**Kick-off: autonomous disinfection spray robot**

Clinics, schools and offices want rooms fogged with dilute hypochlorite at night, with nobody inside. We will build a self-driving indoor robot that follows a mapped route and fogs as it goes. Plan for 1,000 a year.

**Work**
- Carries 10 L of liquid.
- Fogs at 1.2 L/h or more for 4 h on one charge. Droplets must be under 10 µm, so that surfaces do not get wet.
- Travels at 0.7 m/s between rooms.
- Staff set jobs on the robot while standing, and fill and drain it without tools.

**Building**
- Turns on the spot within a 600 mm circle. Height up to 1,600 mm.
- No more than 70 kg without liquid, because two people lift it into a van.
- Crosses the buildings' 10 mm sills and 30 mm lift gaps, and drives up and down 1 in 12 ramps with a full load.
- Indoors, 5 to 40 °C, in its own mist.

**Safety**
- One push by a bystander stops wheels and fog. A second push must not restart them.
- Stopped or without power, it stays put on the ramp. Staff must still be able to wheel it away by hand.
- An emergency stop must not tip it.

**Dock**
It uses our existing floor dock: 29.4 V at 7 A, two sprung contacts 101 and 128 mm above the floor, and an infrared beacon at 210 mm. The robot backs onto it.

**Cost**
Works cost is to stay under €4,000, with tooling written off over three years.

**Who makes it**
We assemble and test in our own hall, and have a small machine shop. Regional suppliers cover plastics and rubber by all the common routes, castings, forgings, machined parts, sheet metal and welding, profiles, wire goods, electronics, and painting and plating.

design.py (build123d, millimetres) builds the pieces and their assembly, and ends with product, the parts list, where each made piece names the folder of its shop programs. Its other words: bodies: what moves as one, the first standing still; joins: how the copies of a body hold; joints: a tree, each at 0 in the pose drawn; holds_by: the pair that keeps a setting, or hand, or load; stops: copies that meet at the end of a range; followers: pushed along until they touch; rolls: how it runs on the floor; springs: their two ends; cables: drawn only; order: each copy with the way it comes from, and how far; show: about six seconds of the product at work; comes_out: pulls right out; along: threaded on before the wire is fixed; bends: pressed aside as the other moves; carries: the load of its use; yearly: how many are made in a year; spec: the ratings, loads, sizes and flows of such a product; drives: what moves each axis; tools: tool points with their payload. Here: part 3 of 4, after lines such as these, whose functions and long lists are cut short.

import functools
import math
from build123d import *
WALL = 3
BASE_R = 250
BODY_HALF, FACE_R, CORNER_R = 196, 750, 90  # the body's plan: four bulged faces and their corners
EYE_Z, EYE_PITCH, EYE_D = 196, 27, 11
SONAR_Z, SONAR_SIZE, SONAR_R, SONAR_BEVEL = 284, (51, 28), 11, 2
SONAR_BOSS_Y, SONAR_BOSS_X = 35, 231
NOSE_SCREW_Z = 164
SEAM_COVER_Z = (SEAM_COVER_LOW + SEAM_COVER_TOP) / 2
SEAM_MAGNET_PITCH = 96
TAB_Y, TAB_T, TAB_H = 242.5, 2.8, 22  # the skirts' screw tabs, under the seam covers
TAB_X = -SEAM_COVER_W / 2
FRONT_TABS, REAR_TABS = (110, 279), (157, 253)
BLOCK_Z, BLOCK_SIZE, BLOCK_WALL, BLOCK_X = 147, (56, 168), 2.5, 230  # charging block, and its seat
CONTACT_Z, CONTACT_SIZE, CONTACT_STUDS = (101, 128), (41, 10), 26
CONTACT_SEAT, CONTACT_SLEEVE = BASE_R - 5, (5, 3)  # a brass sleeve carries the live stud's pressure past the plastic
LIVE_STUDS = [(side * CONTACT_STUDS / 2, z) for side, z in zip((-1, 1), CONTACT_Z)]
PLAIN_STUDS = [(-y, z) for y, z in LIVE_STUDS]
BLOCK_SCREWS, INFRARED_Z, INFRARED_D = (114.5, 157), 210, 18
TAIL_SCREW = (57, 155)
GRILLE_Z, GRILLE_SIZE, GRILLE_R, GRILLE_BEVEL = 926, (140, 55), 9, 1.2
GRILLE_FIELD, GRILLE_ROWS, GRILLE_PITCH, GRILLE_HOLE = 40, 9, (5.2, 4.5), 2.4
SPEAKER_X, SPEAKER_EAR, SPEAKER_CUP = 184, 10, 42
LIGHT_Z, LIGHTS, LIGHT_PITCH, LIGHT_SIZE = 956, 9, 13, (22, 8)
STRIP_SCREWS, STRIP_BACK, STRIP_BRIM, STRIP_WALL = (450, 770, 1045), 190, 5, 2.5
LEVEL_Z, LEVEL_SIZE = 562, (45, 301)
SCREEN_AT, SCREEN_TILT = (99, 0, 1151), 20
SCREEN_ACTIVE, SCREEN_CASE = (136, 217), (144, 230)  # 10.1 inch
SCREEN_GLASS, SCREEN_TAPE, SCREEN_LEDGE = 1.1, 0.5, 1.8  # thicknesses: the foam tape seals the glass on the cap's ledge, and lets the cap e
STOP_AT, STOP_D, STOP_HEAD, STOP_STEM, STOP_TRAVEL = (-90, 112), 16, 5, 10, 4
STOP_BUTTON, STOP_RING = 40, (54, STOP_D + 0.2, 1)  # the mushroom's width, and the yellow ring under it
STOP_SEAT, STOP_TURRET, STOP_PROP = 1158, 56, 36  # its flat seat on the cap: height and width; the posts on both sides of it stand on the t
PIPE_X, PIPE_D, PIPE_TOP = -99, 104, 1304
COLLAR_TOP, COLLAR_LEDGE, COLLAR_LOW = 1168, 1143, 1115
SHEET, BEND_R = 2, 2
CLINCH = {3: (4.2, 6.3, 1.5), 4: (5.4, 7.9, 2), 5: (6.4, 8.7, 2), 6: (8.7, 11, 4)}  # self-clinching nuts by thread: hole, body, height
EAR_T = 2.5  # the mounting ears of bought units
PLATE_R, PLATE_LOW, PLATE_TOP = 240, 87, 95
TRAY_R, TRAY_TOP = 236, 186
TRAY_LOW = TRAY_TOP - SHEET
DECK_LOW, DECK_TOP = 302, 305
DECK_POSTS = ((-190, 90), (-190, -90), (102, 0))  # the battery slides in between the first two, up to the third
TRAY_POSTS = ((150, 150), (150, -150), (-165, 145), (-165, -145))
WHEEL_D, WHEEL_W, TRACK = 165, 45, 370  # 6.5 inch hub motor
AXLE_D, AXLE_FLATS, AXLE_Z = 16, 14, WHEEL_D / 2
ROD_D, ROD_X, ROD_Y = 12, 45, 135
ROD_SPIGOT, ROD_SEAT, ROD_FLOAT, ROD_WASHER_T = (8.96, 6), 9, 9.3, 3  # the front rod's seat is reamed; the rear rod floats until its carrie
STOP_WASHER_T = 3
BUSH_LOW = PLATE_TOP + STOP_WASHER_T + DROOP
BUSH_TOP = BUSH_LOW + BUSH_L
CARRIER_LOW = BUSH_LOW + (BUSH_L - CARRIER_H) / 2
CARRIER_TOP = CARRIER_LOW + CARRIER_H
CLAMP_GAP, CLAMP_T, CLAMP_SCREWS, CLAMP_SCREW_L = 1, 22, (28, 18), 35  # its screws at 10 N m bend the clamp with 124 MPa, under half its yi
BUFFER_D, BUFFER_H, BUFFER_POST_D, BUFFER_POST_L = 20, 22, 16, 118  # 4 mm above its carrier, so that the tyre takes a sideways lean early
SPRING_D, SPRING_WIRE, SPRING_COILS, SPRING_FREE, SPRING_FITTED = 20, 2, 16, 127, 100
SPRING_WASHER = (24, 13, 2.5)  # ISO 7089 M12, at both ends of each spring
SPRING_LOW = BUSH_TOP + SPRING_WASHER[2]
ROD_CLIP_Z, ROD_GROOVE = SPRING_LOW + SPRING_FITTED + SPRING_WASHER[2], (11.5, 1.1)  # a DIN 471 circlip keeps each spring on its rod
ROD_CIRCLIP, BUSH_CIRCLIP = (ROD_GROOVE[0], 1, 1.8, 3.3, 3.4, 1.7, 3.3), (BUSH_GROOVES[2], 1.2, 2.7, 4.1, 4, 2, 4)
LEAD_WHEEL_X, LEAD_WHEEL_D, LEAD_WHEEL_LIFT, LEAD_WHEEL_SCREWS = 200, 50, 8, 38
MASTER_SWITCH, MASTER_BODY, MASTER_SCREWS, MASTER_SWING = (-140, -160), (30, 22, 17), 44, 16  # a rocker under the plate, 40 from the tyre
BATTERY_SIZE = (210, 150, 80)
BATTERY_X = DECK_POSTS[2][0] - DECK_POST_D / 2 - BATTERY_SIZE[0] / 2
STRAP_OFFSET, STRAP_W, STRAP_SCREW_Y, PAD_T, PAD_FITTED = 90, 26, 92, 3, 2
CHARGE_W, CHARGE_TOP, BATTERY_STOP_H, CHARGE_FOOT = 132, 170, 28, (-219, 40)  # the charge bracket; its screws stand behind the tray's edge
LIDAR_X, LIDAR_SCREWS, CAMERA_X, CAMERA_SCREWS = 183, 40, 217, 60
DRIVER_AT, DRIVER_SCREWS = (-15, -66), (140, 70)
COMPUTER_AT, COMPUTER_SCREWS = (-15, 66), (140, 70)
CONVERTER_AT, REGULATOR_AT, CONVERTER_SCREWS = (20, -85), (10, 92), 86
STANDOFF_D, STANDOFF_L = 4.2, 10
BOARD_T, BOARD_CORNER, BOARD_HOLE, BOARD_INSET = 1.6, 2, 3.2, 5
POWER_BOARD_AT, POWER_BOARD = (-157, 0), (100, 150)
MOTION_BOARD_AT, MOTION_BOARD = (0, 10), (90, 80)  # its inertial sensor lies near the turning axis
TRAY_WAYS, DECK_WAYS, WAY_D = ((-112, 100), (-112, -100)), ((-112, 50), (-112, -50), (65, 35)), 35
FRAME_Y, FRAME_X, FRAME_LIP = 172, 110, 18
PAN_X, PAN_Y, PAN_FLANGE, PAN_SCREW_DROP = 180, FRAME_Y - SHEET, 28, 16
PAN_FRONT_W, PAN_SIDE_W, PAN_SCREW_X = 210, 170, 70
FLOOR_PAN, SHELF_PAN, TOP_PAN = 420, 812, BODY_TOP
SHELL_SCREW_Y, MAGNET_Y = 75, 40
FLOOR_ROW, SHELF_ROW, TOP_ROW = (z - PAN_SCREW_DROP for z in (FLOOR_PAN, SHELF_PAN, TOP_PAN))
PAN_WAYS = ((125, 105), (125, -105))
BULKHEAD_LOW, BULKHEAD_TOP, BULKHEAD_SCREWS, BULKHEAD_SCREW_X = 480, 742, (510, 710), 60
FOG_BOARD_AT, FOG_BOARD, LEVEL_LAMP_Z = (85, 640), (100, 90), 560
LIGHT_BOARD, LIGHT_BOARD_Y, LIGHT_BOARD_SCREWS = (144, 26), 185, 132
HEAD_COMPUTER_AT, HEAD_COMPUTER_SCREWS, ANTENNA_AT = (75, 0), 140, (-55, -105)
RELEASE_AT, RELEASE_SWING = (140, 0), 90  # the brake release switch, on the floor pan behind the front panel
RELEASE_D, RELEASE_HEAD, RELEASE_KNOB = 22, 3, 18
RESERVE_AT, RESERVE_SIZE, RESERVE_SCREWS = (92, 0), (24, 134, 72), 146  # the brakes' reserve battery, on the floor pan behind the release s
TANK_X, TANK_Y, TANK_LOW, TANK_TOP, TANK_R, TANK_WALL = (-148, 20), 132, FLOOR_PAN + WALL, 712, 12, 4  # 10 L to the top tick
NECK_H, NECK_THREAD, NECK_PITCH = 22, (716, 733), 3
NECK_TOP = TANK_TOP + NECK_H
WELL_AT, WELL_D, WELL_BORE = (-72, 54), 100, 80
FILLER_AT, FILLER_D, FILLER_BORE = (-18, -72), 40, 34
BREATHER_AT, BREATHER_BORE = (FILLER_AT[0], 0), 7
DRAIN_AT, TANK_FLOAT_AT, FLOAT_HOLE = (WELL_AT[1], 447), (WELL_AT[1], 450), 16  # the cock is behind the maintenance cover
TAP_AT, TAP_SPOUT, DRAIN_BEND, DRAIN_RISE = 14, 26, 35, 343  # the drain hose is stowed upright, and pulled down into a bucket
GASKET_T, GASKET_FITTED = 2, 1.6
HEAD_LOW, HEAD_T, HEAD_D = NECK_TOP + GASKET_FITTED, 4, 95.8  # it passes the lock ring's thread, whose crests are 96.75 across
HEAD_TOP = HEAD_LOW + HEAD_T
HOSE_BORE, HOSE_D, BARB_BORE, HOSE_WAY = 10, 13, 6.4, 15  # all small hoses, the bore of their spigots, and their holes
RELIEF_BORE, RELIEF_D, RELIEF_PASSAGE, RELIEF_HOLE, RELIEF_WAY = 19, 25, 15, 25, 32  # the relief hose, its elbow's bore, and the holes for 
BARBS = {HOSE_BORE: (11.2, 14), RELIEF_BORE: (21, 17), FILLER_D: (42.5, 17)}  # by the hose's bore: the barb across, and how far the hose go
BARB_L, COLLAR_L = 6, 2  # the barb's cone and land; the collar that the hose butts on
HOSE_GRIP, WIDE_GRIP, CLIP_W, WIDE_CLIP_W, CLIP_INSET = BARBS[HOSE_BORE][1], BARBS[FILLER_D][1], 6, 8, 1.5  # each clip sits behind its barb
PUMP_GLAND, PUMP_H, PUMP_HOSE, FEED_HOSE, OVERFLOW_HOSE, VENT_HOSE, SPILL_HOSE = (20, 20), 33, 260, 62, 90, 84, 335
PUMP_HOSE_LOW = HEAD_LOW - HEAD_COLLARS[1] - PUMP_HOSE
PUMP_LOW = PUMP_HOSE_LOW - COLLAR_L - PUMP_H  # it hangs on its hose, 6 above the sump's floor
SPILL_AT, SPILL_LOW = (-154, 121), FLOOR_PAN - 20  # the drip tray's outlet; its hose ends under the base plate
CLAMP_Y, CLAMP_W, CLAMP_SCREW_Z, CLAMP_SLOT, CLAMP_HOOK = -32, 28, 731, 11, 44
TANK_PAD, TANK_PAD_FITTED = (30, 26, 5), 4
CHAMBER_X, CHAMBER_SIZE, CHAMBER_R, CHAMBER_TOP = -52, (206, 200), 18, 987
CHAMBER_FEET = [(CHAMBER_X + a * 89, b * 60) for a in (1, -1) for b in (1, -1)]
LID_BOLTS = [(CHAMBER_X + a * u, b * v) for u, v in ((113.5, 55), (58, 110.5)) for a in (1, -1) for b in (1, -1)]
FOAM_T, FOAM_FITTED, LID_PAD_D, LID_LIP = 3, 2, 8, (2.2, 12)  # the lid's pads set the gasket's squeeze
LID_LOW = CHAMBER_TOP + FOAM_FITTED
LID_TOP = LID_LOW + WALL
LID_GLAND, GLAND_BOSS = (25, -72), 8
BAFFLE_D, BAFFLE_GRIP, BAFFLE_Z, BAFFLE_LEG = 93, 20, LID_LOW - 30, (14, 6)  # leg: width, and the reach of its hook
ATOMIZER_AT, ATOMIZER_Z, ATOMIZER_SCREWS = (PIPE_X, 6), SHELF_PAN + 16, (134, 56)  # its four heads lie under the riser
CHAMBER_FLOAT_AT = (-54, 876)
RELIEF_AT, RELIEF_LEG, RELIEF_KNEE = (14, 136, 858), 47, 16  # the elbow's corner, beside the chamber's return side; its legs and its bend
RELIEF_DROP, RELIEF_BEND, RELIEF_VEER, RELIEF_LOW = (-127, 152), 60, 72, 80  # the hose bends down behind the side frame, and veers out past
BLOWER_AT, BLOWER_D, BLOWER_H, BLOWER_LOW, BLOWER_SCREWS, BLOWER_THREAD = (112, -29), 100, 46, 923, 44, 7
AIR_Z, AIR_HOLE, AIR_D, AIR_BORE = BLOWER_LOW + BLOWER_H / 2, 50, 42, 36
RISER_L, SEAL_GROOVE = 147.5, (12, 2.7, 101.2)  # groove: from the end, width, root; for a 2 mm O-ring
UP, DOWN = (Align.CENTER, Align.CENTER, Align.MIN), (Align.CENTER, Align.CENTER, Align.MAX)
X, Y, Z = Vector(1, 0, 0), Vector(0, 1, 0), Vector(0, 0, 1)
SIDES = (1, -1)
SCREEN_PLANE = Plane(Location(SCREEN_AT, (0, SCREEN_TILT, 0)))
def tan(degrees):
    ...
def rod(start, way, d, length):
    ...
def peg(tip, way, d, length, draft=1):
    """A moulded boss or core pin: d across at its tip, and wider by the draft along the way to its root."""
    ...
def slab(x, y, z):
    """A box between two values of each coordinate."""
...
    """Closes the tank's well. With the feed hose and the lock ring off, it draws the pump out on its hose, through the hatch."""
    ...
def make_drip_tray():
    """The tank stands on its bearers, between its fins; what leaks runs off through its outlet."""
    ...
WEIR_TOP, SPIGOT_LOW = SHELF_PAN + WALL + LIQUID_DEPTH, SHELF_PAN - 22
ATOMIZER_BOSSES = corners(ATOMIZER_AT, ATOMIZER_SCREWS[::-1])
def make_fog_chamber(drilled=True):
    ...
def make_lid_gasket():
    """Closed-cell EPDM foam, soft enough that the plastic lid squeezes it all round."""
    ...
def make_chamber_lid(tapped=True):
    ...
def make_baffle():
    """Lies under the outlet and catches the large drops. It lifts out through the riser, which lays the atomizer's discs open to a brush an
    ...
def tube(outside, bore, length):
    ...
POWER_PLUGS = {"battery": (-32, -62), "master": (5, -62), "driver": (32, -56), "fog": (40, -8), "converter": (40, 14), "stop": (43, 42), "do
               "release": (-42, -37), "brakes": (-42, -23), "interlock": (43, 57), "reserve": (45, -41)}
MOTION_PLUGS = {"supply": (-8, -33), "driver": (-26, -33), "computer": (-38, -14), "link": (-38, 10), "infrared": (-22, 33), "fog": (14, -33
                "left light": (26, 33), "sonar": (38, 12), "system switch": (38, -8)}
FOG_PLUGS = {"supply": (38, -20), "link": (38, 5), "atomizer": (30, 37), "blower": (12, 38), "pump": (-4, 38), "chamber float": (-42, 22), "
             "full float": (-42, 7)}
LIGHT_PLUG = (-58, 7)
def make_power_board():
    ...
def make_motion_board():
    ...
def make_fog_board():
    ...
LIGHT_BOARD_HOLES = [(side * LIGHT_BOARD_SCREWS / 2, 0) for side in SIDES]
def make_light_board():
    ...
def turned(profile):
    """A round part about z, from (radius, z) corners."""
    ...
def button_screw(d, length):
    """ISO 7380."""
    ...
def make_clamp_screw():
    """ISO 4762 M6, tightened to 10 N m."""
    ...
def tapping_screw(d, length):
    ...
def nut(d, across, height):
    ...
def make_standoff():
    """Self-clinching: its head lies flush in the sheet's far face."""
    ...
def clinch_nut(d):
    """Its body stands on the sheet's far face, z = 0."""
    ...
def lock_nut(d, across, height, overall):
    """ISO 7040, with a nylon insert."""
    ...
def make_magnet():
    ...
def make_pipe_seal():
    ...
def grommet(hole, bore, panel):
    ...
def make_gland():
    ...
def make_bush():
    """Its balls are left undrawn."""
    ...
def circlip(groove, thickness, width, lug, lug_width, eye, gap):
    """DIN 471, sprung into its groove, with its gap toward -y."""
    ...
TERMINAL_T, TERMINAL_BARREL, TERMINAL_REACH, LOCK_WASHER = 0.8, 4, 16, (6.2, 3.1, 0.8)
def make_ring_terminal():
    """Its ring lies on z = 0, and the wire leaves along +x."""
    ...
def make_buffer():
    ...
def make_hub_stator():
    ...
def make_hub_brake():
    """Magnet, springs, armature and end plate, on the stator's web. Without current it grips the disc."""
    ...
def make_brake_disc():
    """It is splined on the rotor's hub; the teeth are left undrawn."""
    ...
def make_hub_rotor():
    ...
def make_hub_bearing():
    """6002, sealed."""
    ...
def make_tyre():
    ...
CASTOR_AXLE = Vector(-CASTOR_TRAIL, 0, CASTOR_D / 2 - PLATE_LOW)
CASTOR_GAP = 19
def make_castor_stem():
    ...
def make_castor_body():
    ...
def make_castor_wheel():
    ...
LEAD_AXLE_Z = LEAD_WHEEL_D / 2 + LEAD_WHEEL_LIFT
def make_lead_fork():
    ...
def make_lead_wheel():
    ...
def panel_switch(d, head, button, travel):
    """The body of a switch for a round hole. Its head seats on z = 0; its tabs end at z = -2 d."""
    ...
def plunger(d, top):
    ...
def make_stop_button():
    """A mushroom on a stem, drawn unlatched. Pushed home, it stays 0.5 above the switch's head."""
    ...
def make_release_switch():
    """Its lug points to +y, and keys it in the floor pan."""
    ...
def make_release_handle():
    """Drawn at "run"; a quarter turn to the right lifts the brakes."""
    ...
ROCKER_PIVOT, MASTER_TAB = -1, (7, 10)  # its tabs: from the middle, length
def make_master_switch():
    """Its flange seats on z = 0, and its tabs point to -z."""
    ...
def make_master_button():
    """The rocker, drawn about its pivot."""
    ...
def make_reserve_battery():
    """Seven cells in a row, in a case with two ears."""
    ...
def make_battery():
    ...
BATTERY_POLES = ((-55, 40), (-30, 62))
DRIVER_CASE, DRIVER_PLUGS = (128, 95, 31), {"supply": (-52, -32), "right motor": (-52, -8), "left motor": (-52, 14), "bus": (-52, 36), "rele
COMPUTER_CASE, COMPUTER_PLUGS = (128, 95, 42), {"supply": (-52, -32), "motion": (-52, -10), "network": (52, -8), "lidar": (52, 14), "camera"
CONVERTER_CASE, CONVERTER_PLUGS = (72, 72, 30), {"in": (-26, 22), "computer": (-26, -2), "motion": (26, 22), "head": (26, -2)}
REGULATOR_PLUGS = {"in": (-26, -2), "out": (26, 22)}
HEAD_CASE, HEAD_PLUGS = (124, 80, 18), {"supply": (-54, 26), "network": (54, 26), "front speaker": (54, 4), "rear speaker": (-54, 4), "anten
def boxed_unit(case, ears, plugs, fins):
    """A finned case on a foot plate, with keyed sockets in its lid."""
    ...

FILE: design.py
def make_wheel_driver():
    return boxed_unit(DRIVER_CASE, corners((0, 0), DRIVER_SCREWS), DRIVER_PLUGS, 14)


def make_navigation_computer():
    return boxed_unit(COMPUTER_CASE, corners((0, 0), COMPUTER_SCREWS), COMPUTER_PLUGS, 14)


def potted_converter(plugs):
    return boxed_unit(CONVERTER_CASE, [(side * CONVERTER_SCREWS / 2, 0) for side in SIDES], plugs, 6)


def make_interface_computer():
    return boxed_unit(HEAD_CASE, [(side * HEAD_COMPUTER_SCREWS / 2, 0) for side in SIDES], HEAD_PLUGS, 16)


def make_antenna():
    return turned([(0, -12), (6, -12), (6, 0), (23, 0), (23, 8), (18, 14), (0, 15)])


def make_lidar():
    with BuildPart() as lidar:
        add(window(Plane.XY, (0, 0), (50, 50), 4, 28))
        add(turned([(0, 28), (23.5, 28), (26, 68), (24, 70), (0, 70)]))
        add([rod((0, side * LIDAR_SCREWS / 2, 0), Z, 3, 6) for side in SIDES], mode=Mode.SUBTRACT)
    return lidar.part


def make_depth_camera():
    with BuildPart() as camera:
        add(window(Plane.YZ.offset(-8), (0, 10), (84, 20), 4, 16))
        for k in (-1, 0, 1):  # each lens lies sunk in its barrel
            add(rod((8, k * EYE_PITCH, EYE_Z - TRAY_TOP), X, EYE_D - 1, 12))
            add(rod((19, k * EYE_PITCH, EYE_Z - TRAY_TOP), X, EYE_D - 4, 1), mode=Mode.SUBTRACT)
        add([rod((0, side * CAMERA_SCREWS / 2, 0), Z, 3, 6) for side in SIDES], mode=Mode.SUBTRACT)
    return camera.part


def make_sonar():
    """Its ears seat on z = 0, and it looks along z."""
    face = BASE_R - 1 - SONAR_BOSS_X
    with BuildPart() as sonar:
        add(window(Plane.XY.offset(-EAR_T), (0, 0), SONAR_SIZE, SONAR_R, face + EAR_T))
        add(window(Plane.XY, (0, 0), (2 * SONAR_BOSS_Y + 10, 12), None, -EAR_T))
        add(window(Plane.XY.offset(face), (0, 0), grown(SONAR_SIZE, -1), SONAR_R - 1, -SONAR_BEVEL, taper=30), mode=Mode.SUBTRACT)
        add([rod((side * SONAR_BOSS_Y, 0, 0), -Z, 3.2, EAR_T) for side in SIDES], mode=Mode.SUBTRACT)
    return sonar.part


def make_infrared_sensor():
    return turned([(0, -2), (11, -2), (11, 0), (INFRARED_D / 2 - 0.1, 0), (INFRARED_D / 2 - 0.1, 2.4), (5, 3.2), (0, 3.4)])


def make_speaker():
    """The bridge between its two cups seats on z = 0, and it sounds along z."""
    with BuildPart() as speaker:
        add(window(Plane.XY, (0, 0), (2 * GRILLE_FIELD, 24), 2, -EAR_T))
        for side in SIDES:
            add(window(Plane.XY.offset(-14), (side * GRILLE_FIELD, 0), (SPEAKER_CUP, SPEAKER_CUP), 6, 20))
            add([rod((side * SPEAKER_EAR, 0, 0), -Z, 3.2, EAR_T), peg((side * GRILLE_FIELD, 0, 1), Z, 12, 5, 65)], mode=Mode.SUBTRACT)
    return speaker.part


def make_touchscreen():
    back = Plane.XY.offset(-SCREEN_GLASS)
    with BuildPart() as screen:
        extrude(bezel(3.2), amount=SCREEN_GLASS + SCREEN_TAPE, dir=-Z)
        add(window(back, (0, 0), grown(SCREEN_CASE, 4), 6, -SCREEN_TAPE), mode=Mode.SUBTRACT)  # the tape is a frame
        add(window(back, (0, 0), SCREEN_CASE, 3, -6))
        Box(*SCREEN_ACTIVE, 0.3, mode=Mode.SUBTRACT)
    return screen.part


def make_atomizer():
    with BuildPart() as atomizer:
        add(window(Plane.XY, (0, 0), (118, 76), 2, 30))
        with BuildSketch():
            RectangleRounded(ATOMIZER_SCREWS[0] + 12, 76, 5)
            add(bores(4.5, corners((0, 0), ATOMIZER_SCREWS)), mode=Mode.SUBTRACT)
        extrude(amount=2)
        with Locations((-6, 0, 30)), GridLocations(48, 36, 2, 2):  # four heads: retaining ring and 20 mm disc
            Cylinder(15, 2, align=UP)
            Cylinder(10, 8, mode=Mode.SUBTRACT)
        add(rod((48, 20, 30), Z, 8, 20))  # dry-run probe
    return atomizer.part


def make_pump():
    """It draws through the holes at its foot."""
    spigot = COLLAR_L + HOSE_GRIP
    with BuildPart() as pump:
        add([turned([(0, 0), (19, 0), (19, PUMP_H - 4), (15, PUMP_H), (0, PUMP_H)]), hose_spigot((0, 0, PUMP_H), Z, HOSE_BORE, spigot)])
        add([rod((0, 0, 2), Z, 7, PUMP_H + spigot), *[rod(Z * 6 - way * 20, way, 6, 40) for way in (X, Y)]], mode=Mode.SUBTRACT)
    return pump.part


def tank_neck(d, bore):
    """Barbed for a hose, or threaded. Its flange is spin-welded onto the tank's top, z = 0."""
    r, spigot, brim = d / 2, bore / 2 + 2.9, max(d / 2 + 4, 11)
    with BuildPart() as neck:
        add(turned([(0, -TANK_WALL), (spigot, -TANK_WALL), (spigot, 0), (brim, 0), (brim, 3), (0, 3)]))
        add(hose_spigot((0, 0, 3), Z, d, NECK_H - 3) if d in BARBS else turned([(0, 3), (r, 3), (r, NECK_H - 1), (r - 1, NECK_H), (0, NECK_H)]))
        add(rod((0, 0, -TANK_WALL), Z, bore, TANK_WALL + NECK_H), mode=Mode.SUBTRACT)
    return neck.part


def make_lock_ring():
    """Its mouth lies on z = 0."""
    inside = HEAD_TOP - NECK_THREAD[0]
    with BuildPart() as ring:
        add(peg((0, 0, inside + WALL), -Z, WELL_D + 2 * WALL, inside + WALL))
        with BuildSketch():
            with PolarLocations(WELL_D / 2 + WALL - 0.5, 12):
                Circle(2)
        extrude(amount=inside + WALL - 1, taper=1)
        Cylinder(WELL_D / 2, inside, align=UP, mode=Mode.SUBTRACT)
        Cylinder(WELL_BORE / 2, 40, align=UP, mode=Mode.SUBTRACT)
    return ring.part


def make_float_switch():
    """Its nut stands outside the wall, which ends at z = 0; the float reaches to -z."""
    return turned([(0, -58), (7.5, -58), (7.5, -22), (4, -22), (4, -12), (7.5, -12), (7.5, -9), (5.5, -9), (5.5, 2), (12, 2), (12, 5), (5.5, 5), (5.5, 14), (0, 14)])


def make_float_seal():
    """The switch's nut squeezes it, so that it swells in the hole."""
    return turned([(5.5, -9), (7.6, -9), (8.45, -7), (8.45, 0), (12, 0), (12, 2), (5.5, 2)])


TAP_L, TAP_PLUG_D = TAP_AT + 10, 13


def make_drain_cock():
    """An angle cock. Its flange seats on z = 0, the plug stands along z, and the spout points to +x."""
    with BuildPart() as cock:
        add(turned([(0, -4), (8, -4), (8, 0), (12, 0), (12, 3), (9, 3), (9, TAP_L), (0, TAP_L)]))
        add(hose_spigot((0, 0, TAP_AT), X, HOSE_BORE, TAP_SPOUT))
        add([rod((0, 0, -4), Z, 8, TAP_L), rod((0, 0, 4), Z, TAP_PLUG_D + 0.1, TAP_L), rod((0, 0, TAP_AT), X, 7, TAP_SPOUT)], mode=Mode.SUBTRACT)
    return cock.part

def make_drain_plug():
    """Drawn shut, with its port and its lever toward -y."""
    with BuildPart() as plug:
        add(rod((0, 0, 4.1), Z, TAP_PLUG_D, TAP_L + 1.9))
        add(slab((-2.5, 2.5), (-24, 0), (TAP_L + 1, TAP_L + 6)))
        add([rod((0, 0, 0), Z, 8, TAP_AT + 4), rod((0, 0, TAP_AT), -Y, 7, TAP_PLUG_D)], mode=Mode.SUBTRACT)
    return plug.part


def make_drain_hose():
    """As stowed: from the cock's spout, which ends at the origin, along +y and up."""
    with BuildPart() as hose:
        with BuildLine(Plane.YZ) as run:
            Line((-HOSE_GRIP, 0), (0, 0))
            RadiusArc((0, 0), (DRAIN_BEND, DRAIN_BEND), -DRAIN_BEND)
            Line((DRAIN_BEND, DRAIN_BEND), (DRAIN_BEND, DRAIN_BEND + DRAIN_RISE))
        with BuildSketch(Plane.XZ.offset(HOSE_GRIP)):
            Circle(HOSE_D / 2)
            Circle(HOSE_BORE / 2, mode=Mode.SUBTRACT)
        sweep(path=run.line)
    return hose.part


def make_relief_elbow():
    """Drawn about its corner: one leg points to -y, into the chamber's grommet, and the other to -x."""
    with BuildPart() as elbow:
        with BuildSketch(Plane.YZ.offset(-RELIEF_KNEE)):
            Circle(RELIEF_D / 2 - 1)
            Circle(RELIEF_PASSAGE / 2, mode=Mode.SUBTRACT)
        revolve(axis=Axis((-RELIEF_KNEE, -RELIEF_KNEE, 0), -Z), revolution_arc=90)
        add([hose_spigot(way * RELIEF_KNEE, way, RELIEF_BORE, RELIEF_LEG - RELIEF_KNEE) - rod((0, 0, 0), way, RELIEF_PASSAGE, RELIEF_LEG) for way in (-X, -Y)])
    return elbow.part


RELIEF_START = Vector(RELIEF_AT) - X * (RELIEF_LEG - BARBS[RELIEF_BORE][1])


def relief_run():
    """The relief hose's middle line, which never rises, and so holds no liquid."""
    level = Vector(RELIEF_DROP[0] + RELIEF_BEND, *RELIEF_AT[1:])
    upright = level - (X + Z) * RELIEF_BEND
    clear = Vector(*RELIEF_DROP, upright.Z - RELIEF_VEER)
    with BuildLine() as run:
        Line(RELIEF_START, level)
        TangentArc(level, upright, tangent=-X)
        veer = TangentArc(upright, (upright + clear) / 2, tangent=-Z)
        TangentArc(veer @ 1, clear, tangent=veer % 1)
        Line(clear, (*RELIEF_DROP, RELIEF_LOW))
    return run.wire()


def make_relief_hose():
    run = relief_run()
    with BuildPart() as hose:
        with BuildSketch(Plane(RELIEF_START, z_dir=-X)):
            Circle(RELIEF_D / 2)
            Circle(RELIEF_BORE / 2, mode=Mode.SUBTRACT)
        sweep(path=run)
    return hose.part


def make_blower():
    """A scroll with its inlet on top; the outlet points to -x."""
    outlet, floor = (0, -BLOWER_AT[1], BLOWER_H / 2), BLOWER_THREAD + 1
    with BuildPart() as blower:
        Cylinder(BLOWER_D / 2, BLOWER_H, align=UP)
        fillet(blower.edges().filter_by(GeomType.CIRCLE), 1.5)
        add(rod(outlet, -X, AIR_D - 0.2, 68))
        add([rod((0, 0, floor), Z, BLOWER_D - 5, BLOWER_H - floor - 3), rod(outlet, -X, AIR_BORE, 68), rod((0, 0, floor), Z, 64, BLOWER_H)], mode=Mode.SUBTRACT)
        Cylinder(10, floor + 10, align=UP)  # motor and impeller
        with Locations((0, 0, floor)), PolarLocations(19, 7):
            Box(22, 1.2, 10, rotation=(0, 0, 20), align=UP)
        add([rod((side * BLOWER_SCREWS / 2, 0, 0), Z, 4, BLOWER_THREAD) for side in SIDES], mode=Mode.SUBTRACT)
    return blower.part


# ======== Where the copies stand

def seat(point, way, across=None):
    """Stands a part on a face, with its z along way."""
    return Location(Plane(point, x_dir=across, z_dir=way))


def seats(places, z, way):
    return [seat((*at, z), way) for at in places]


def at_height(at, z):
    return Location((*at, z))


HALF_TURN = Rotation(0, 0, 180)
TURNS = (Location(), HALF_TURN)  # front and back, or left and right
ROWS = (FLOOR_ROW, SHELF_ROW, TOP_ROW)
CARRIERS = [turn * Location((0, ROD_Y, AXLE_Z)) for turn in TURNS]
HUBS = [turn * seat((0, TRACK / 2, AXLE_Z), Y, X) for turn in TURNS]
ROD_PLACES = [(carrier * Location((side * ROD_X, 0, 0))).position for carrier in CARRIERS for side in SIDES]
STRAPS = [Location((BATTERY_X, 0, PLATE_TOP)) * turn * Location((STRAP_OFFSET, 0, 0)) for turn in TURNS]
BRACKETS = [Location((TAB_X, 0, PLATE_TOP)) * turn * Location((0, TAB_Y, 0)) for turn in TURNS]
STEMS = [at_height(at, PLATE_LOW) for at in CASTORS]
POWER_PLACE = at_height(POWER_BOARD_AT, TRAY_LOW + STANDOFF_L)
MOTION_PLACE = at_height(MOTION_BOARD_AT, DECK_LOW + STANDOFF_L)
FOG_PLACE = seat((TANK_X[1] + STANDOFF_L, *FOG_BOARD_AT), X, Y)
LAMP_FACE = TANK_X[1] + STANDOFF_L + BOARD_T
LIGHT_PLACES = [*[turn * seat((0, LIGHT_BOARD_Y - BOARD_T, LIGHT_Z), Y, Z) for turn in TURNS], seat((LAMP_FACE, 0, LEVEL_LAMP_Z), -X, Z)]
STANDOFFS = [*seats(POWER_POSTS, TRAY_LOW, Z), *seats(MOTION_POSTS, DECK_LOW, Z), *[seat((TANK_X[1], *at), X) for at in BULKHEAD_POSTS]]
DRIVER_PLACE, COMPUTER_PLACE, CONVERTER_PLACE = at_height(DRIVER_AT, TRAY_TOP), at_height(COMPUTER_AT, TRAY_TOP), at_height(CONVERTER_AT, DECK_TOP)
REGULATOR_PLACE = at_height(REGULATOR_AT, DECK_TOP)
HEAD_PLACE = seat((*HEAD_COMPUTER_AT, TOP_PAN - SHEET), -Z, Y)  # it hangs under the top pan, where its sockets are reached before the shells go on
MASTER_PLACE, SYSTEM_PLACE, STOP_PLACE = seat((*MASTER_SWITCH, PLATE_LOW), -Z, X), system_switch_seat(), at_height(STOP_AT, STOP_SEAT + STOP_RING[2])
SEAM_COVERS = [Location((0, 0, SEAM_COVER_Z), (turn, 0, 0)) for turn in (0, 180)]
DRAIN_PLACE = seat((TANK_X[0], *DRAIN_AT), -X, Y)
SPOUT_END = Vector(DRAIN_HOSE_AT[0], DRAIN_AT[0] + TAP_SPOUT, DRAIN_AT[1])
LIVE_PLACES = [seat((-CONTACT_SEAT, *at), X, Z) for at in LIVE_STUDS]
ON_TERMINAL = CONTACT_SLEEVE[1] + TERMINAL_T
CHAMBER_WALL = (CHAMBER_X + CHAMBER_SIZE[0] / 2 + (AIR_Z - SHELF_PAN) * tan(1), CHAMBER_SIZE[1] / 2 + (CHAMBER_FLOAT_AT[1] - SHELF_PAN) * tan(1))
CHAMBER_FLOAT_PLACE = seat((CHAMBER_FLOAT_AT[0], CHAMBER_WALL[1] + 12 * tan(1), CHAMBER_FLOAT_AT[1]), Y)
FLOAT_PLACES = (seat((TANK_X[1], *TANK_FLOAT_AT), X), CHAMBER_FLOAT_PLACE, seat(FULL_FLOAT_SEAT, Y))
RELIEF_SEAT = Vector(RELIEF_AT[0], CHAMBER_SIZE[1] / 2 + (RELIEF_AT[2] - SHELF_PAN) * tan(1), RELIEF_AT[2])
RELEASE_PLACE = seat((*RELEASE_AT, FLOOR_PAN), Z, Y)
PUMP_GLAND_AT = (WELL_AT[0] + PUMP_GLAND[0], WELL_AT[1] + PUMP_GLAND[1])
FEED_HOSE_LOW, VENT_HOSE_LOW, OVERFLOW_HOSE_LOW, SPILL_HOSE_TOP = SPIGOT_LOW + HOSE_GRIP - FEED_HOSE, NECK_TOP - HOSE_GRIP, NECK_TOP - WIDE_GRIP, SPILL_LOW + HOSE_GRIP
PANE_X = BODY_HALF - WALL - 1
SHEET_COPIES = [(f"{name.capitalize()}-{k}", rows, place) for name, rows in CLINCHED.items() for k, place in enumerate(BRACKETS if name == "side bracket" else [Location()], 1)]
# The clinch nuts of each size: the sheet that holds it, and its seat
CLINCH_SEATS = {size: [(copy, place * seat(Vector(at) + way * depth, way)) for copy, rows, place in SHEET_COPIES for at, way, d, depth in rows if d == size] for size in CLINCH}

if __name__ == "__main__":
    m3x6, m3x8, m3x10, m4x8, m5x8, m5x10, m5x12, m6x10, m6x16, m6x20 = (button_screw(d, length) for d, lengths in ((3, (6, 8, 10)), (4, (8,)), (5, (8, 10, 12)), (6, (10, 16, 20))) for length in lengths)
    small_tapper, large_tapper, lid_tapper, cap_tapper = tapping_screw(2.9, 9.5), tapping_screw(4.2, 13), tapping_screw(4.2, 16), tapping_screw(5.5, 16)
    clinch_m3, clinch_m4, clinch_m5, clinch_m6 = (clinch_nut(d) for d in CLINCH)
    castor_stem, castor_body, castor_wheel, castor_nut = make_castor_stem(), make_castor_body(), make_castor_wheel(), lock_nut(10, 16, 8.4, 11.4)
    deck_post, tray_post, guide_rod, side_bracket, strap = make_deck_post(), make_tray_post(), make_guide_rod(), make_side_bracket(), make_battery_strap()
    carrier, axle_clamp, clamp_screw, bush, buffer = make_wheel_carrier(), make_axle_clamp(), make_clamp_screw(), make_bush(), make_buffer()
    stator, rotor, hub_bearing, tyre, brake, brake_disc = make_hub_stator(), make_hub_rotor(), make_hub_bearing(), make_tyre(), make_hub_brake(), make_brake_disc()
    spring, stop_washer, spring_washer, rod_washer = make_spring(), tube(22, ROD_D - 0.5, STOP_WASHER_T), tube(*SPRING_WASHER), tube(17, 6.4, ROD_WASHER_T)
    rod_circlip, bush_circlip, buffer_post = circlip(*ROD_CIRCLIP), circlip(*BUSH_CIRCLIP), make_buffer_post()
    contact_sleeve, terminal, lock_washer = tube(CONTACT_SLEEVE[0], 3.2, CONTACT_SLEEVE[1]), make_ring_terminal(), tube(*LOCK_WASHER)
    contact, standoff, magnet, gland, pad = make_charging_contact(), make_standoff(), make_magnet(), make_gland(), slab((-10, 10), (-65, 65), (0, PAD_T))
    sheet_grommet, deck_grommet = grommet(WAY_D, 28, SHEET), grommet(WAY_D, 28, DECK_TOP - DECK_LOW)
    pipe_seal, float_switch, float_seal = make_pipe_seal(), make_float_switch(), make_float_seal()
    side_frame, side_strip, diffuser, light_board = make_side_frame(), make_side_strip(), make_light_diffuser(), make_light_board()
    body_shell, blank, grille, speaker, seam_cover = make_body_shell(), make_upper_blank(), make_speaker_grille(), make_speaker(), make_seam_cover()
    large_clip, small_clip = tube(FILLER_D + 7.6, FILLER_D + 6, WIDE_CLIP_W), tube(HOSE_D + 1.2, HOSE_D, CLIP_W)
    assembly = Compound(children=[
        make_base_plate(),  # Base plate-1
        *[place * castor_stem for place in STEMS],  # Castor stem
        *[place * castor_body for place in STEMS],  # Castor body
        *[place * seat(CASTOR_AXLE + Y * side * CASTOR_GAP / 2, Y * side) * castor_wheel for place in STEMS for side in SIDES],  # Castor wheel
        *[place * castor_nut for place in seats(CASTORS, PLATE_TOP, Z)],  # Castor nut
        Location((LEAD_WHEEL_X, 0, PLATE_LOW)) * make_lead_fork(),  # Directional fork-1
        seat((LEAD_WHEEL_X, 0, LEAD_AXLE_Z), Y) * make_lead_wheel(),  # Directional wheel-1
        *[place * m5x10 for place in seats(FORK_SCREWS, PLATE_LOW - EAR_T, -Z)],  # Fork screw
        MASTER_PLACE * make_master_switch(),  # Master switch-1
        MASTER_PLACE * Location((0, 0, ROCKER_PIVOT), (0, -MASTER_SWING / 2, 0)) * make_master_button(),  # Master button-1
        *[place * m4x8 for place in seats(MASTER_EARS, PLATE_LOW - EAR_T, -Z)],  # Master screw
        *[place * deck_post for place in seats(DECK_POSTS, PLATE_TOP, Z)],  # Deck post
        *[place * tray_post for place in seats(TRAY_POSTS, PLATE_TOP, Z)],  # Tray post
        *[Location((p.X, p.Y, PLATE_TOP - ROD_SPIGOT[1])) * guide_rod for p in ROD_PLACES],  # Guide rod
        *[place * m6x20 for place in seats(DECK_POSTS + TRAY_POSTS, PLATE_LOW, -Z)],  # Plate screw
        *[place * rod_washer for place in seats(RODS, PLATE_LOW, -Z)],  # Rod washer
        *[place * m6x16 for place in seats(RODS, PLATE_LOW - ROD_WASHER_T, -Z)],  # Rod screw
        *[Location((p.X, p.Y, PLATE_TOP)) * stop_washer for p in ROD_PLACES],  # Stop washer
        *[place * carrier for place in CARRIERS],  # Wheel carrier
        *[place * axle_clamp for place in CARRIERS],  # Axle clamp
        *[place * seat((*at, -CLAMP_GAP / 2 - CLAMP_T), -Z) * clamp_screw for place in CARRIERS for at in CLAMP_BOLTS],  # Clamp screw
        *[Location((p.X, p.Y, BUSH_LOW)) * bush for p in ROD_PLACES],  # Bush
        *[Location((p.X, p.Y, z)) * bush_circlip for z in (CARRIER_TOP, CARRIER_LOW - BUSH_CIRCLIP[1]) for p in ROD_PLACES],  # Bush circlip
        *[place * buffer_post for place in seats(BUFFER_POSTS, DECK_LOW, -Z)],  # Buffer post
        *[place * buffer for place in seats(BUFFER_POSTS, DECK_LOW - BUFFER_POST_L, -Z)],  # Buffer
        *[place * stator for place in HUBS],  # Hub stator
        *[place * Location((0, 0, z)) * hub_bearing for place in HUBS for z in (-21, 11)],  # Hub bearing
        *[place * rotor for place in HUBS],  # Hub rotor
        *[place * tyre for place in HUBS],  # Tyre
        *[place * brake for place in HUBS],  # Hub brake
        *[place * brake_disc for place in HUBS],  # Brake disc
        *[Location((p.X, p.Y, SPRING_LOW)) * spring for p in ROD_PLACES],  # Spring
        *[Location((p.X, p.Y, z)) * spring_washer for z in (BUSH_TOP, SPRING_LOW + SPRING_FITTED) for p in ROD_PLACES],  # Seat washer
        *[Location((p.X, p.Y, ROD_CLIP_Z)) * rod_circlip for p in ROD_PLACES],  # Rod circlip
        Location((BATTERY_X, 0, PLATE_TOP)) * make_battery(),  # Battery-1
        *[place * strap for place in STRAPS],  # Battery strap
        *[place * seat((0, 0, STRAP_H), -Z, X) * pad for place in STRAPS],  # Battery pad
        seat((BATTERY_STOP_X, 0, PLATE_TOP + BATTERY_STOP_H - 11), X, Z) * pad,  # Battery pad-3
        *[place * m5x10 for place in seats(STRAP_SCREWS + CHARGE_SCREWS, PLATE_TOP + SHEET, Z)],  # Strap screw
        make_charge_bracket(),  # Charge bracket-1
        make_charging_block(),  # Charging block-1
        *[seat((-CONTACT_SEAT, 0, z), -X, Y) * contact for z in CONTACT_Z],  # Charging contact
        *[seat((BLOCK_WALL - CONTACT_SEAT, *at), X) * m3x8 for at in PLAIN_STUDS],  # Contact screw
        *[place * contact_sleeve for place in LIVE_PLACES],  # Contact sleeve
        *[place * Location((0, 0, CONTACT_SLEEVE[1])) * terminal for place in LIVE_PLACES],  # Ring terminal
        *[place * Location((0, 0, ON_TERMINAL)) * lock_washer for place in LIVE_PLACES],  # Lock washer
        *[place * Location((0, 0, ON_TERMINAL + LOCK_WASHER[2])) * m3x10 for place in LIVE_PLACES],  # Terminal screw
        seat((2.9 - BASE_R, 0, INFRARED_Z), -X) * make_infrared_sensor(),  # Infrared sensor-1
        *[seat((-BLOCK_X - WALL, 0, z), -X) * m3x8 for z in BLOCK_SCREWS],  # Block screw
        make_electronics_tray(),  # Electronics tray-1
        *[place * m6x16 for place in seats(TRAY_POSTS, TRAY_TOP, Z)],  # Tray screw
        Location((LIDAR_X, 0, TRAY_TOP)) * make_lidar(),  # Lidar-1
        Location((CAMERA_X, 0, TRAY_TOP)) * make_depth_camera(),  # Depth camera-1
        *[place * m3x6 for place in seats(SENSOR_SCREWS, TRAY_LOW, -Z)],  # Sensor screw
        DRIVER_PLACE * make_wheel_driver(),  # Wheel driver-1
        COMPUTER_PLACE * make_navigation_computer(),  # Navigation computer-1
        CONVERTER_PLACE * potted_converter(CONVERTER_PLUGS),  # Converter-1
        REGULATOR_PLACE * potted_converter(REGULATOR_PLUGS),  # Fog regulator-1
        HEAD_PLACE * make_interface_computer(),  # Interface computer-1
        *[place * m4x8 for place in seats(UNIT_SCREWS, TRAY_TOP + 2, Z) + seats(CONVERTER_EARS, DECK_TOP + 2, Z) + seats(HEAD_EARS, TOP_PAN - SHEET - 2, -Z) + seats(RESERVE_EARS, FLOOR_PAN + EAR_T, Z)],  # Unit screw
        *[place * standoff for place in STANDOFFS],  # Standoff
        *[place * Location((0, 0, STANDOFF_L + BOARD_T)) * m3x6 for place in STANDOFFS],  # Board screw
        POWER_PLACE * make_power_board(),  # Power board-1
        MOTION_PLACE * make_motion_board(),  # Motion board-1
        FOG_PLACE * make_fog_board(),  # Fog board-1
        *[place * light_board for place in LIGHT_PLACES],  # Light board
        *[place * side_bracket for place in BRACKETS],  # Side bracket
        *[place * m5x12 for place in seats(BRACKET_SCREWS, PLATE_LOW, -Z)],  # Lower bracket screw
        *[place * m5x10 for place in seats(BRACKET_SCREWS, DECK_TOP, Z)],  # Upper bracket screw
        *[place * clinch_m3 for sheet, place in CLINCH_SEATS[3]],  # Clinch nut M3
        *[place * clinch_m4 for sheet, place in CLINCH_SEATS[4]],  # Clinch nut M4
        *[place * clinch_m5 for sheet, place in CLINCH_SEATS[5]],  # Clinch nut M5
        *[place * clinch_m6 for sheet, place in CLINCH_SEATS[6]],  # Clinch nut M6
        make_deck(),  # Deck-1
        *[place * m6x16 for place in seats([*DECK_POSTS, *RODS, *BUFFER_POSTS], DECK_TOP, Z)],  # Deck screw
        *[place * deck_grommet for place in seats(DECK_WAYS, DECK_TOP, Z)],  # Deck grommet
        at_height(RELIEF_DROP, DECK_TOP) * grommet(RELIEF_WAY, RELIEF_D - 0.4, DECK_TOP - DECK_LOW),  # Hose grommet-1
        *[at_height(at, z) * sheet_grommet for z, ways in ((TRAY_TOP, TRAY_WAYS), (FLOOR_PAN, PAN_WAYS), (SHELF_PAN, PAN_WAYS), (TOP_PAN, PAN_WAYS[:1])) for at in ways],  # Grommet
        *[turn * side_frame for turn in TURNS],  # Side frame
        *[place * m6x10 for place in seats(FOOT_SCREWS, DECK_TOP + SHEET, Z)],  # Foot screw
        *[turn * side_strip for turn in TURNS],  # Side strip
        *[turn * diffuser for turn in TURNS],  # Light diffuser
        *[place * seat((*at, 0), -Z) * small_tapper for place in LIGHT_PLACES[:2] for at in LIGHT_BOARD_HOLES],  # Light screw
        *[turn * seat((0, PAN_Y, z), -Y) * large_tapper for turn in TURNS for z in STRIP_SCREWS],  # Strip screw
        make_floor_pan(),  # Floor pan-1
        RELEASE_PLACE * make_release_switch(),  # Release switch-1
        RELEASE_PLACE * make_release_handle(),  # Release handle-1
        seat((*RELEASE_AT, FLOOR_PAN - SHEET), -Z) * nut(RELEASE_D, 25, 3),  # Release nut-1
        at_height(RESERVE_AT, FLOOR_PAN) * make_reserve_battery(),  # Reserve battery-1
        make_shelf_pan(),  # Shelf pan-1
        make_top_pan(),  # Top pan-1
        *[turn * seat((side * PAN_SCREW_X, FRAME_Y, z), Y) * m5x8 for turn in TURNS for z in ROWS for side in SIDES],  # Pan screw
        make_bulkhead(),  # Bulkhead-1
        *[seat((BULKHEAD_SCREW_X, side * FRAME_Y, z), Y * side) * m5x8 for side in SIDES for z in BULKHEAD_SCREWS],  # Bulkhead screw
        make_drip_tray(),  # Drip tray-1
        at_height(SPILL_AT, SPILL_HOSE_TOP - SPILL_HOSE) * tube(HOSE_D, HOSE_BORE, SPILL_HOSE),  # Spill hose-1
        make_tank(),  # Tank-1
        at_height(WELL_AT, TANK_TOP) * tank_neck(WELL_D, WELL_BORE),  # Well neck-1
        at_height(FILLER_AT, TANK_TOP) * tank_neck(FILLER_D, FILLER_BORE),  # Filler neck-1
        at_height(BREATHER_AT, TANK_TOP) * tank_neck(HOSE_BORE, BREATHER_BORE),  # Vent neck-1
        make_tank_clamp(),  # Tank clamp-1
        *[seat((BULKHEAD_X, *at), X) * m4x8 for at in CLAMP_HOLES],  # Tank clamp screw
        seat((HOOK_X, CLAMP_Y, TANK_TOP - CLAMP_HOOK + TANK_PAD[0] / 2 + 2), X, Z) * Box(*TANK_PAD, align=UP),  # Tank pad-1
        DRAIN_PLACE * make_drain_cock(),  # Drain cock-1
        DRAIN_PLACE * make_drain_plug(),  # Drain plug-1
        Location(SPOUT_END) * make_drain_hose(),  # Drain hose-1
        *[place * float_switch for place in FLOAT_PLACES],  # Float switch
        *[place * float_seal for place in FLOAT_PLACES],  # Float seal
        at_height(WELL_AT, (NECK_TOP + HEAD_LOW - GASKET_T) / 2) * tube(WELL_D - 8, WELL_BORE, GASKET_T),  # Head gasket-1
        at_height(WELL_AT, HEAD_LOW) * make_tank_head(),  # Tank head-1
        at_height(WELL_AT, NECK_THREAD[0]) * make_lock_ring(),  # Lock ring-1
        at_height(WELL_AT, PUMP_LOW) * make_pump(),  # Pump-1
        at_height(WELL_AT, PUMP_HOSE_LOW) * tube(HOSE_D, HOSE_BORE, PUMP_HOSE),  # Pump hose-1
        *[at_height(WELL_AT, PUMP_HOSE_LOW + z) * small_clip for z in (CLIP_INSET, PUMP_HOSE - CLIP_INSET - CLIP_W)],  # Pump clip
        *[place * gland for place in (at_height(PUMP_GLAND_AT, HEAD_LOW + GLAND_BOSS), at_height(LID_GLAND, LID_TOP))],  # Gland
        at_height(FILLER_AT, OVERFLOW_HOSE_LOW) * tube(FILLER_D + 6, FILLER_D, OVERFLOW_HOSE),  # Overflow hose-1
        *[at_height(FILLER_AT, OVERFLOW_HOSE_LOW + z) * large_clip for z in (CLIP_INSET, OVERFLOW_HOSE - CLIP_INSET - WIDE_CLIP_W)],  # Overflow clip
        at_height(WELL_AT, FEED_HOSE_LOW) * tube(HOSE_D, HOSE_BORE, FEED_HOSE),  # Feed hose-1
        *[at_height(WELL_AT, FEED_HOSE_LOW + z) * small_clip for z in (CLIP_INSET, FEED_HOSE - CLIP_INSET - CLIP_W)],  # Hose clip
        seat(SPOUT_END - Y * (HOSE_GRIP - CLIP_INSET), Y) * small_clip,  # Hose clip-3
        at_height(SPILL_AT, SPILL_HOSE_TOP - CLIP_INSET - CLIP_W) * small_clip,  # Hose clip-4
        at_height(BREATHER_AT, VENT_HOSE_LOW) * tube(HOSE_D, HOSE_BORE, VENT_HOSE),  # Vent hose-1
        *[at_height(BREATHER_AT, VENT_HOSE_LOW + z) * small_clip for z in (CLIP_INSET, VENT_HOSE - CLIP_INSET - CLIP_W)],  # Hose clip
        make_fog_chamber(),  # Fog chamber-1
        *[place * large_tapper for place in seats(CHAMBER_FEET, SHELF_PAN - SHEET, -Z)],  # Chamber screw
        at_height(ATOMIZER_AT, ATOMIZER_Z) * Rotation(0, 0, 90) * make_atomizer(),  # Atomizer-1
        *[place * large_tapper for place in seats(ATOMIZER_BOSSES, ATOMIZER_Z + 2, Z)],  # Atomizer screw
        seat((CHAMBER_WALL[0], 0, AIR_Z), X) * grommet(AIR_HOLE, AIR_D - 0.2, WALL),  # Air sleeve-1
        seat(RELIEF_SEAT, Y) * grommet(RELIEF_HOLE, RELIEF_BORE - 0.6, WALL),  # Relief grommet-1
        Location(RELIEF_AT) * make_relief_elbow(),  # Relief elbow-1
        make_relief_hose(),  # Relief hose-1
        seat(RELIEF_START - X * CLIP_INSET, -X) * tube(RELIEF_D + 1.4, RELIEF_D, WIDE_CLIP_W),  # Relief clip-1
        make_blower_bracket(),  # Blower bracket-1
        at_height(BLOWER_AT, BLOWER_LOW) * make_blower(),  # Blower-1

        *[place * m4x8 for place in seats(BLOWER_EARS, BLOWER_LOW - SHEET, -Z) + seats(BLOWER_FEET, SHELF_PAN + SHEET, Z)],  # Blower screw
        Location((0, 0, (CHAMBER_TOP + LID_LOW - FOAM_T) / 2)) * make_lid_gasket(),  # Lid gasket-1
        make_chamber_lid(),  # Chamber lid-1
        Location((PIPE_X, 0, BAFFLE_Z)) * make_baffle(),  # Baffle-1
        *[place * lid_tapper for place in seats(LID_BOLTS, LID_TOP, Z)],  # Lid screw
        Location((PIPE_X, 0, LID_TOP)) * make_fog_riser(),  # Fog riser-1
        *[Location((PIPE_X, 0, z)) * pipe_seal for z in (LID_TOP + SEAL_GROOVE[0], LID_TOP + RISER_L - SEAL_GROOVE[0], COLLAR_LEDGE + SEAL_GROOVE[0])],  # Pipe seal
        Location((PIPE_X, 0, COLLAR_LEDGE)) * make_spray_pipe(),  # Spray pipe-1
        make_left_nozzle_half(),  # Left nozzle half-1
        make_right_nozzle_half(),  # Right nozzle half-1
        make_front_cap(),  # Front cap-1
        make_rear_cap(),  # Rear cap-1
        *[place * cap_tapper for place in seats(CAP_SCREWS, TOP_PAN - SHEET, -Z)],  # Cap screw
        SCREEN_PLANE.location * make_touchscreen(),  # Touchscreen-1
        at_height(ANTENNA_AT, TOP_PAN) * make_antenna(),  # Antenna-1
        seat((*ANTENNA_AT, TOP_PAN - SHEET), -Z) * nut(12, 17, 4),  # Antenna nut-1
        at_height(STOP_AT, STOP_SEAT) * tube(*STOP_RING),  # Stop ring-1
        STOP_PLACE * panel_switch(STOP_D, STOP_HEAD, STOP_STEM, STOP_TRAVEL),  # Stop switch-1
        STOP_PLACE * make_stop_button(),  # Stop button-1
        seat((*STOP_AT, STOP_SEAT - WALL), -Z) * nut(STOP_D, 19, 3),  # Stop nut-1
        make_front_skirt(),  # Front skirt-1
        make_rear_skirt(),  # Rear skirt-1
        seat((SONAR_BOSS_X, 0, SONAR_Z), X, Y) * make_sonar(),  # Ultrasonic sensor-1
        *[seat((SONAR_BOSS_X - EAR_T, side * SONAR_BOSS_Y, SONAR_Z), -X) * small_tapper for side in SIDES],  # Sonar screw
        SYSTEM_PLACE * panel_switch(12, 1.5, 9, 1.5),  # System switch-1
        SYSTEM_PLACE * plunger(9, 1.8),  # System button-1
        SYSTEM_PLACE * seat((0, 0, -WALL), -Z) * nut(12, 14, 3),  # System nut-1
        *[seat((TAB_X, side * (TAB_Y + TAB_T), z), Y * side) * m4x8 for side in SIDES for z in FRONT_TABS + REAR_TABS],  # Tab screw
        seat((TRAY_R + WALL, 0, NOSE_SCREW_Z), X) * m3x8,  # Skirt screw-1
        *[seat((-BLOCK_X - WALL, side * TAIL_SCREW[0], TAIL_SCREW[1]), -X) * m3x8 for side in SIDES],  # Skirt screw
        *[place * seam_cover for place in SEAM_COVERS],  # Seam cover
        *[turn * body_shell for turn in TURNS],  # Body shell
        *[turn * seat((PAN_X + WALL, side * SHELL_SCREW_Y, z), X) * m4x8 for turn in TURNS for z in ROWS for side in SIDES],  # Shell screw
        *[turn * grille for turn in TURNS],  # Speaker grille
        *[turn * seat((SPEAKER_X, 0, GRILLE_Z), X, Y) * speaker for turn in TURNS],  # Speaker
        *[turn * seat((SPEAKER_X - EAR_T, side * SPEAKER_EAR, GRILLE_Z), -X) * small_tapper for turn in TURNS for side in SIDES],  # Speaker screw
        *[turn * blank for turn in TURNS],  # Upper blank
        make_front_panel(),  # Front panel-1
        HALF_TURN * make_maintenance_cover(),  # Maintenance cover-1
        seat((WALL - PANE_X, 0, LEVEL_Z), -X, Y) * make_level_window(),  # Level window-1
        *[turn * seat((PAN_X, side * MAGNET_Y, z), X) * magnet for turn in TURNS for z in ROWS for side in SIDES],  # Magnet
        *[place * seat((TAB_X, TAB_Y, side * SEAM_MAGNET_PITCH / 2), Y) * magnet for place in SEAM_COVERS for side in SIDES],  # Magnet
    ])


# ======== Harness

def lead(d, colour, *points, moving=None):
    """A cable along straight runs, rounded at each corner. moving: the body that carries its first end."""
    points = [Vector(p) for p in points]
    ways = [(b - a).normalized() for a, b in zip(points, points[1:])]
    through = [(points[0], ways[0])]
    for corner, a, b in zip(points[1:], ways, ways[1:]):
        back = 3.2 * d * tan(a.get_angle(b) / 2)
        through += [(corner - a * back, a), (corner + b * back, b)] if back > 1 else []
    through.append((points[-1], ways[-1]))
    return {"d": d, "finish": colour + " plastic", "through": [[moving if moving and k < 3 else "chassis", [round(v, 2) for v in p], [round(v, 3) for v in way]] for k, (p, way) in enumerate(through)]}


def plug(place, at, z=BOARD_T):
    return (place * Location((*at, z))).position


def rise(point, z):
    """Out of a socket, straight up to z."""
    return [point, (point.X, point.Y, z)]


def drop(point, z):
    return rise(point, z)[::-1]


def way(at, shift, *heights):
    """Through a grommet, to one side of its bore."""
    return [(at[0] + shift[0], at[1] + shift[1], z) for z in heights]


def fog(name, x):
    point = plug(FOG_PLACE, FOG_PLUGS[name])
    return [(x, point.Y, point.Z), point]


POWER = {name: plug(POWER_PLACE, at) for name, at in POWER_PLUGS.items()}
MOTION = {name: plug(MOTION_PLACE, at) for name, at in MOTION_PLUGS.items()}
DRIVER, COMPUTER, CONVERTER, REGULATOR, HEAD = ({name: plug(place, at, case[2] - 3) for name, at in plugs.items()} for place, case, plugs in (
    (DRIVER_PLACE, DRIVER_CASE, DRIVER_PLUGS), (COMPUTER_PLACE, COMPUTER_CASE, COMPUTER_PLUGS), (CONVERTER_PLACE, CONVERTER_CASE, CONVERTER_PLUGS),
    (REGULATOR_PLACE, CONVERTER_CASE, REGULATOR_PLUGS), (HEAD_PLACE, HEAD_CASE, HEAD_PLUGS)))
(LEFT_TRAY, RIGHT_TRAY), (LEFT_DECK, RIGHT_DECK, FRONT_DECK), (LEFT_PANS, RIGHT_PANS) = TRAY_WAYS, DECK_WAYS, PAN_WAYS
POLE_X, POLE = BATTERY_X - BATTERY_SIZE[0] / 2 - 4, X * 3.6
(PLUS_Y, PLUS_Z), (MINUS_Y, MINUS_Z) = ((y, PLATE_TOP + z) for y, z in BATTERY_POLES)
MASTER_TABS = [plug(MASTER_PLACE, (side * MASTER_TAB[0], 0), -MASTER_BODY[2] - MASTER_TAB[1]) for side in SIDES]
DOCK_MINUS, DOCK_PLUS = (plug(place, (TERMINAL_REACH, 0), CONTACT_SLEEVE[1] + TERMINAL_BARREL / 2) for place in LIVE_PLACES)
RELEASE_NO, RELEASE_NC = (plug(RELEASE_PLACE, (side * RELEASE_D / 5, 0), -2 * RELEASE_D) for side in (-1, 1))
LIGHT_ENDS = [plug(place, LIGHT_PLUG, 0) for place in LIGHT_PLACES]
SCREEN_SOCKET = Vector(HEAD["screen"].X, 0, SCREEN_PLANE.offset(-7.1).origin.Z + (SCREEN_PLANE.offset(-7.1).origin.X - HEAD["screen"].X) * tan(SCREEN_TILT))

# Rails, all on the power board
#   pack, 24 V (21 to 29.4), 22.3 A peak: battery, with protection and a 30 A fuse of its own > 25 A fuse; 4 mm2
#   release, 0.66 A: pack > 2 A fuse > the release switch's NO contact > the wheel driver's forced brake release. It lies ahead of the master switch, so the robot
#     can be pushed when it is stopped or off; the motion board shuts down with 5 % of the pack left, which lifts the brakes for 1.9 h
#   reserve, 25.9 V 2 Ah: the pack charges it through a diode and 47 ohm. The power board lets it into the release rail only while the pack gives under 20 V;
#     half its charge lifts the brakes for 1.5 h. The motion board reads its voltage at every start, and takes no job below half charge
#   main: pack > master switch, 30 A. With it off, all below is dead, on the dock too
#   logic, 1.9 A: main > 5 A fuse > power relay > converter, 12 V 5 A > both computers and the motion board; they stay on at a stop.
#     The system switch pulls the power relay in; the motion board holds it, and lets it go after a long press or on a flat pack
#   switched, 20.4 A peak: main > 30 A stop relay > wheel driver (limited to 2 x 8 A), and by a 7.5 A fuse > fog regulator (4.4 A in, 24 V out) > fog board.
#     The coils of the stop relay and of its holding relay run through the stop switch and the release switch's NC contact. Once they have dropped, neither a second
#     push or a turn of the button nor the system switch alone starts anything: the reset is confirmed on the screen, and the system switch then pulls them in.
#     The motion board reads the stop switch's second contact and this rail, and so finds a welded relay
#   dock, 29.4 V 7 A: charging contacts > 10 A fuse > dock relay > shunt > pack. The motion board closes the relay when it reads the dock's voltage,
#     and opens it when the current ends. A diode and 500 ohm past it wake a flat pack with 23 mA
# Loads and inputs
#   hub motors (phases, Hall sensors, encoder and brake in one lead): wheel driver, commanded by the motion board over CAN
#   brakes, 0.33 A each to lift and half to hold: the wheel driver's brake outputs. Their springs apply them whenever the switched and release rails are dead:
#     2 x 3 N m give 73 N, against 59 N on 5 degrees, and stop the full robot from 0.8 m/s in 0.3 m, as from the 0.4 m/s that it keeps to downhill.
#     The driver's own ramps are held to 0.5 m/s2. With no power at all, 90 N on the skirt roll it against its brakes
#   atomizer 3 A, blower 0.4 A, pump 0.13 A, level lamp: the fog board's transistors; the three float switches: its inputs; RS485 to the motion board
#   ultrasonic sensor, infrared sensor, system switch, side lights: motion board, which carries the inertial sensor; serial line to the navigation computer
#   lidar, depth camera: navigation computer; Ethernet to the interface computer, which has touchscreen, speakers and antenna
# Budget at 1.2 L/h and 0.4 m/s, with the converters' losses: fog 75 W, computers, sensors and lamps 25 W, drives 18 W, brakes and relays 7 W.
#   The pack's 648 Wh last 5.2 h, or 4.6 h at the full 1.5 L/h
# Each lead is drawn as one sheath for all its cores, without its plugs and without the ties that carry the trunks on the grommets
CABLES = [
    lead(5, "red", (POLE_X, PLUS_Y, PLUS_Z), (-155, PLUS_Y, PLUS_Z), (-155, -92, 156), *way(RIGHT_TRAY, (-1, 8), 156, 234), *drop(POWER["battery"] + POLE, 234)),
    lead(5, "black", (POLE_X, MINUS_Y, MINUS_Z), (-172, MINUS_Y, MINUS_Z), (-172, -100, 166), *way(RIGHT_TRAY, (-8, 2), 166, 222), *drop(POWER["battery"] - POLE, 222)),
    lead(5, "red", *rise(MASTER_TABS[0], 146), *way(RIGHT_TRAY, (0, -8), 146, 244), *drop(POWER["master"] + POLE, 244)),
    lead(5, "red", *rise(MASTER_TABS[1], 152), *way(RIGHT_TRAY, (-7, -5), 152, 252), *drop(POWER["master"] - POLE, 252)),
    lead(3, "red", *rise(DOCK_PLUS, 194), (-215, DOCK_PLUS.Y, 226), *drop(POWER["dock"] + POLE, 226)),
    lead(3, "black", *rise(DOCK_MINUS, 194), (-212, DOCK_MINUS.Y, 234), *drop(POWER["dock"] - POLE, 234)),
    lead(7, "black", *rise(POWER["driver"], 244), *drop(DRIVER["supply"], 244)),
    lead(6, "black", (0, TRACK / 2 - 70, AXLE_Z), (0, 93, AXLE_Z), (0, 93, 140), *way(LEFT_TRAY, (5, 0), 140, 256), *drop(DRIVER["left motor"], 256), moving="left carrier"),
    lead(6, "black", (0, 70 - TRACK / 2, AXLE_Z), (0, -93, AXLE_Z), (0, -93, 140), *way(RIGHT_TRAY, (7, 0), 140, 256), *drop(DRIVER["right motor"], 256), moving="right carrier"),
    lead(5, "black", *rise(POWER["converter"], 236), *way(RIGHT_DECK, (-6, 3), 236, 366), *drop(CONVERTER["in"], 366)),
    lead(4, "black", *rise(CONVERTER["computer"], 356), *way(RIGHT_DECK, (2, -7), 356, 272), *drop(COMPUTER["supply"], 272)),
    lead(4, "black", *rise(CONVERTER["motion"], 352), *drop(MOTION["supply"], 352)),
    lead(2, "green", *rise(MOTION["supply"] + X * 2.5, 334), *drop(Vector(*DECK_POSTS[2], DECK_TOP) - X * 7, 334)),  # bonds the frame to the supply's minus, under the post's screw
    lead(4, "black", *rise(CONVERTER["head"], 356), *way(RIGHT_PANS, (-7, 0), 356, 1046), *drop(HEAD["supply"], 1046)),
    lead(4, "grey", *rise(MOTION["driver"], 342), *way(RIGHT_DECK, (6, 4), 342, 246), *drop(DRIVER["bus"], 246)),
    lead(4, "grey", *rise(MOTION["computer"], 346), *way(LEFT_DECK, (7, -5), 346, 264), *drop(COMPUTER["motion"], 264)),
    lead(5, "grey", *rise(MOTION["link"], 338), *way(LEFT_DECK, (0, 9), 338, 240), *drop(POWER["link"], 226)),
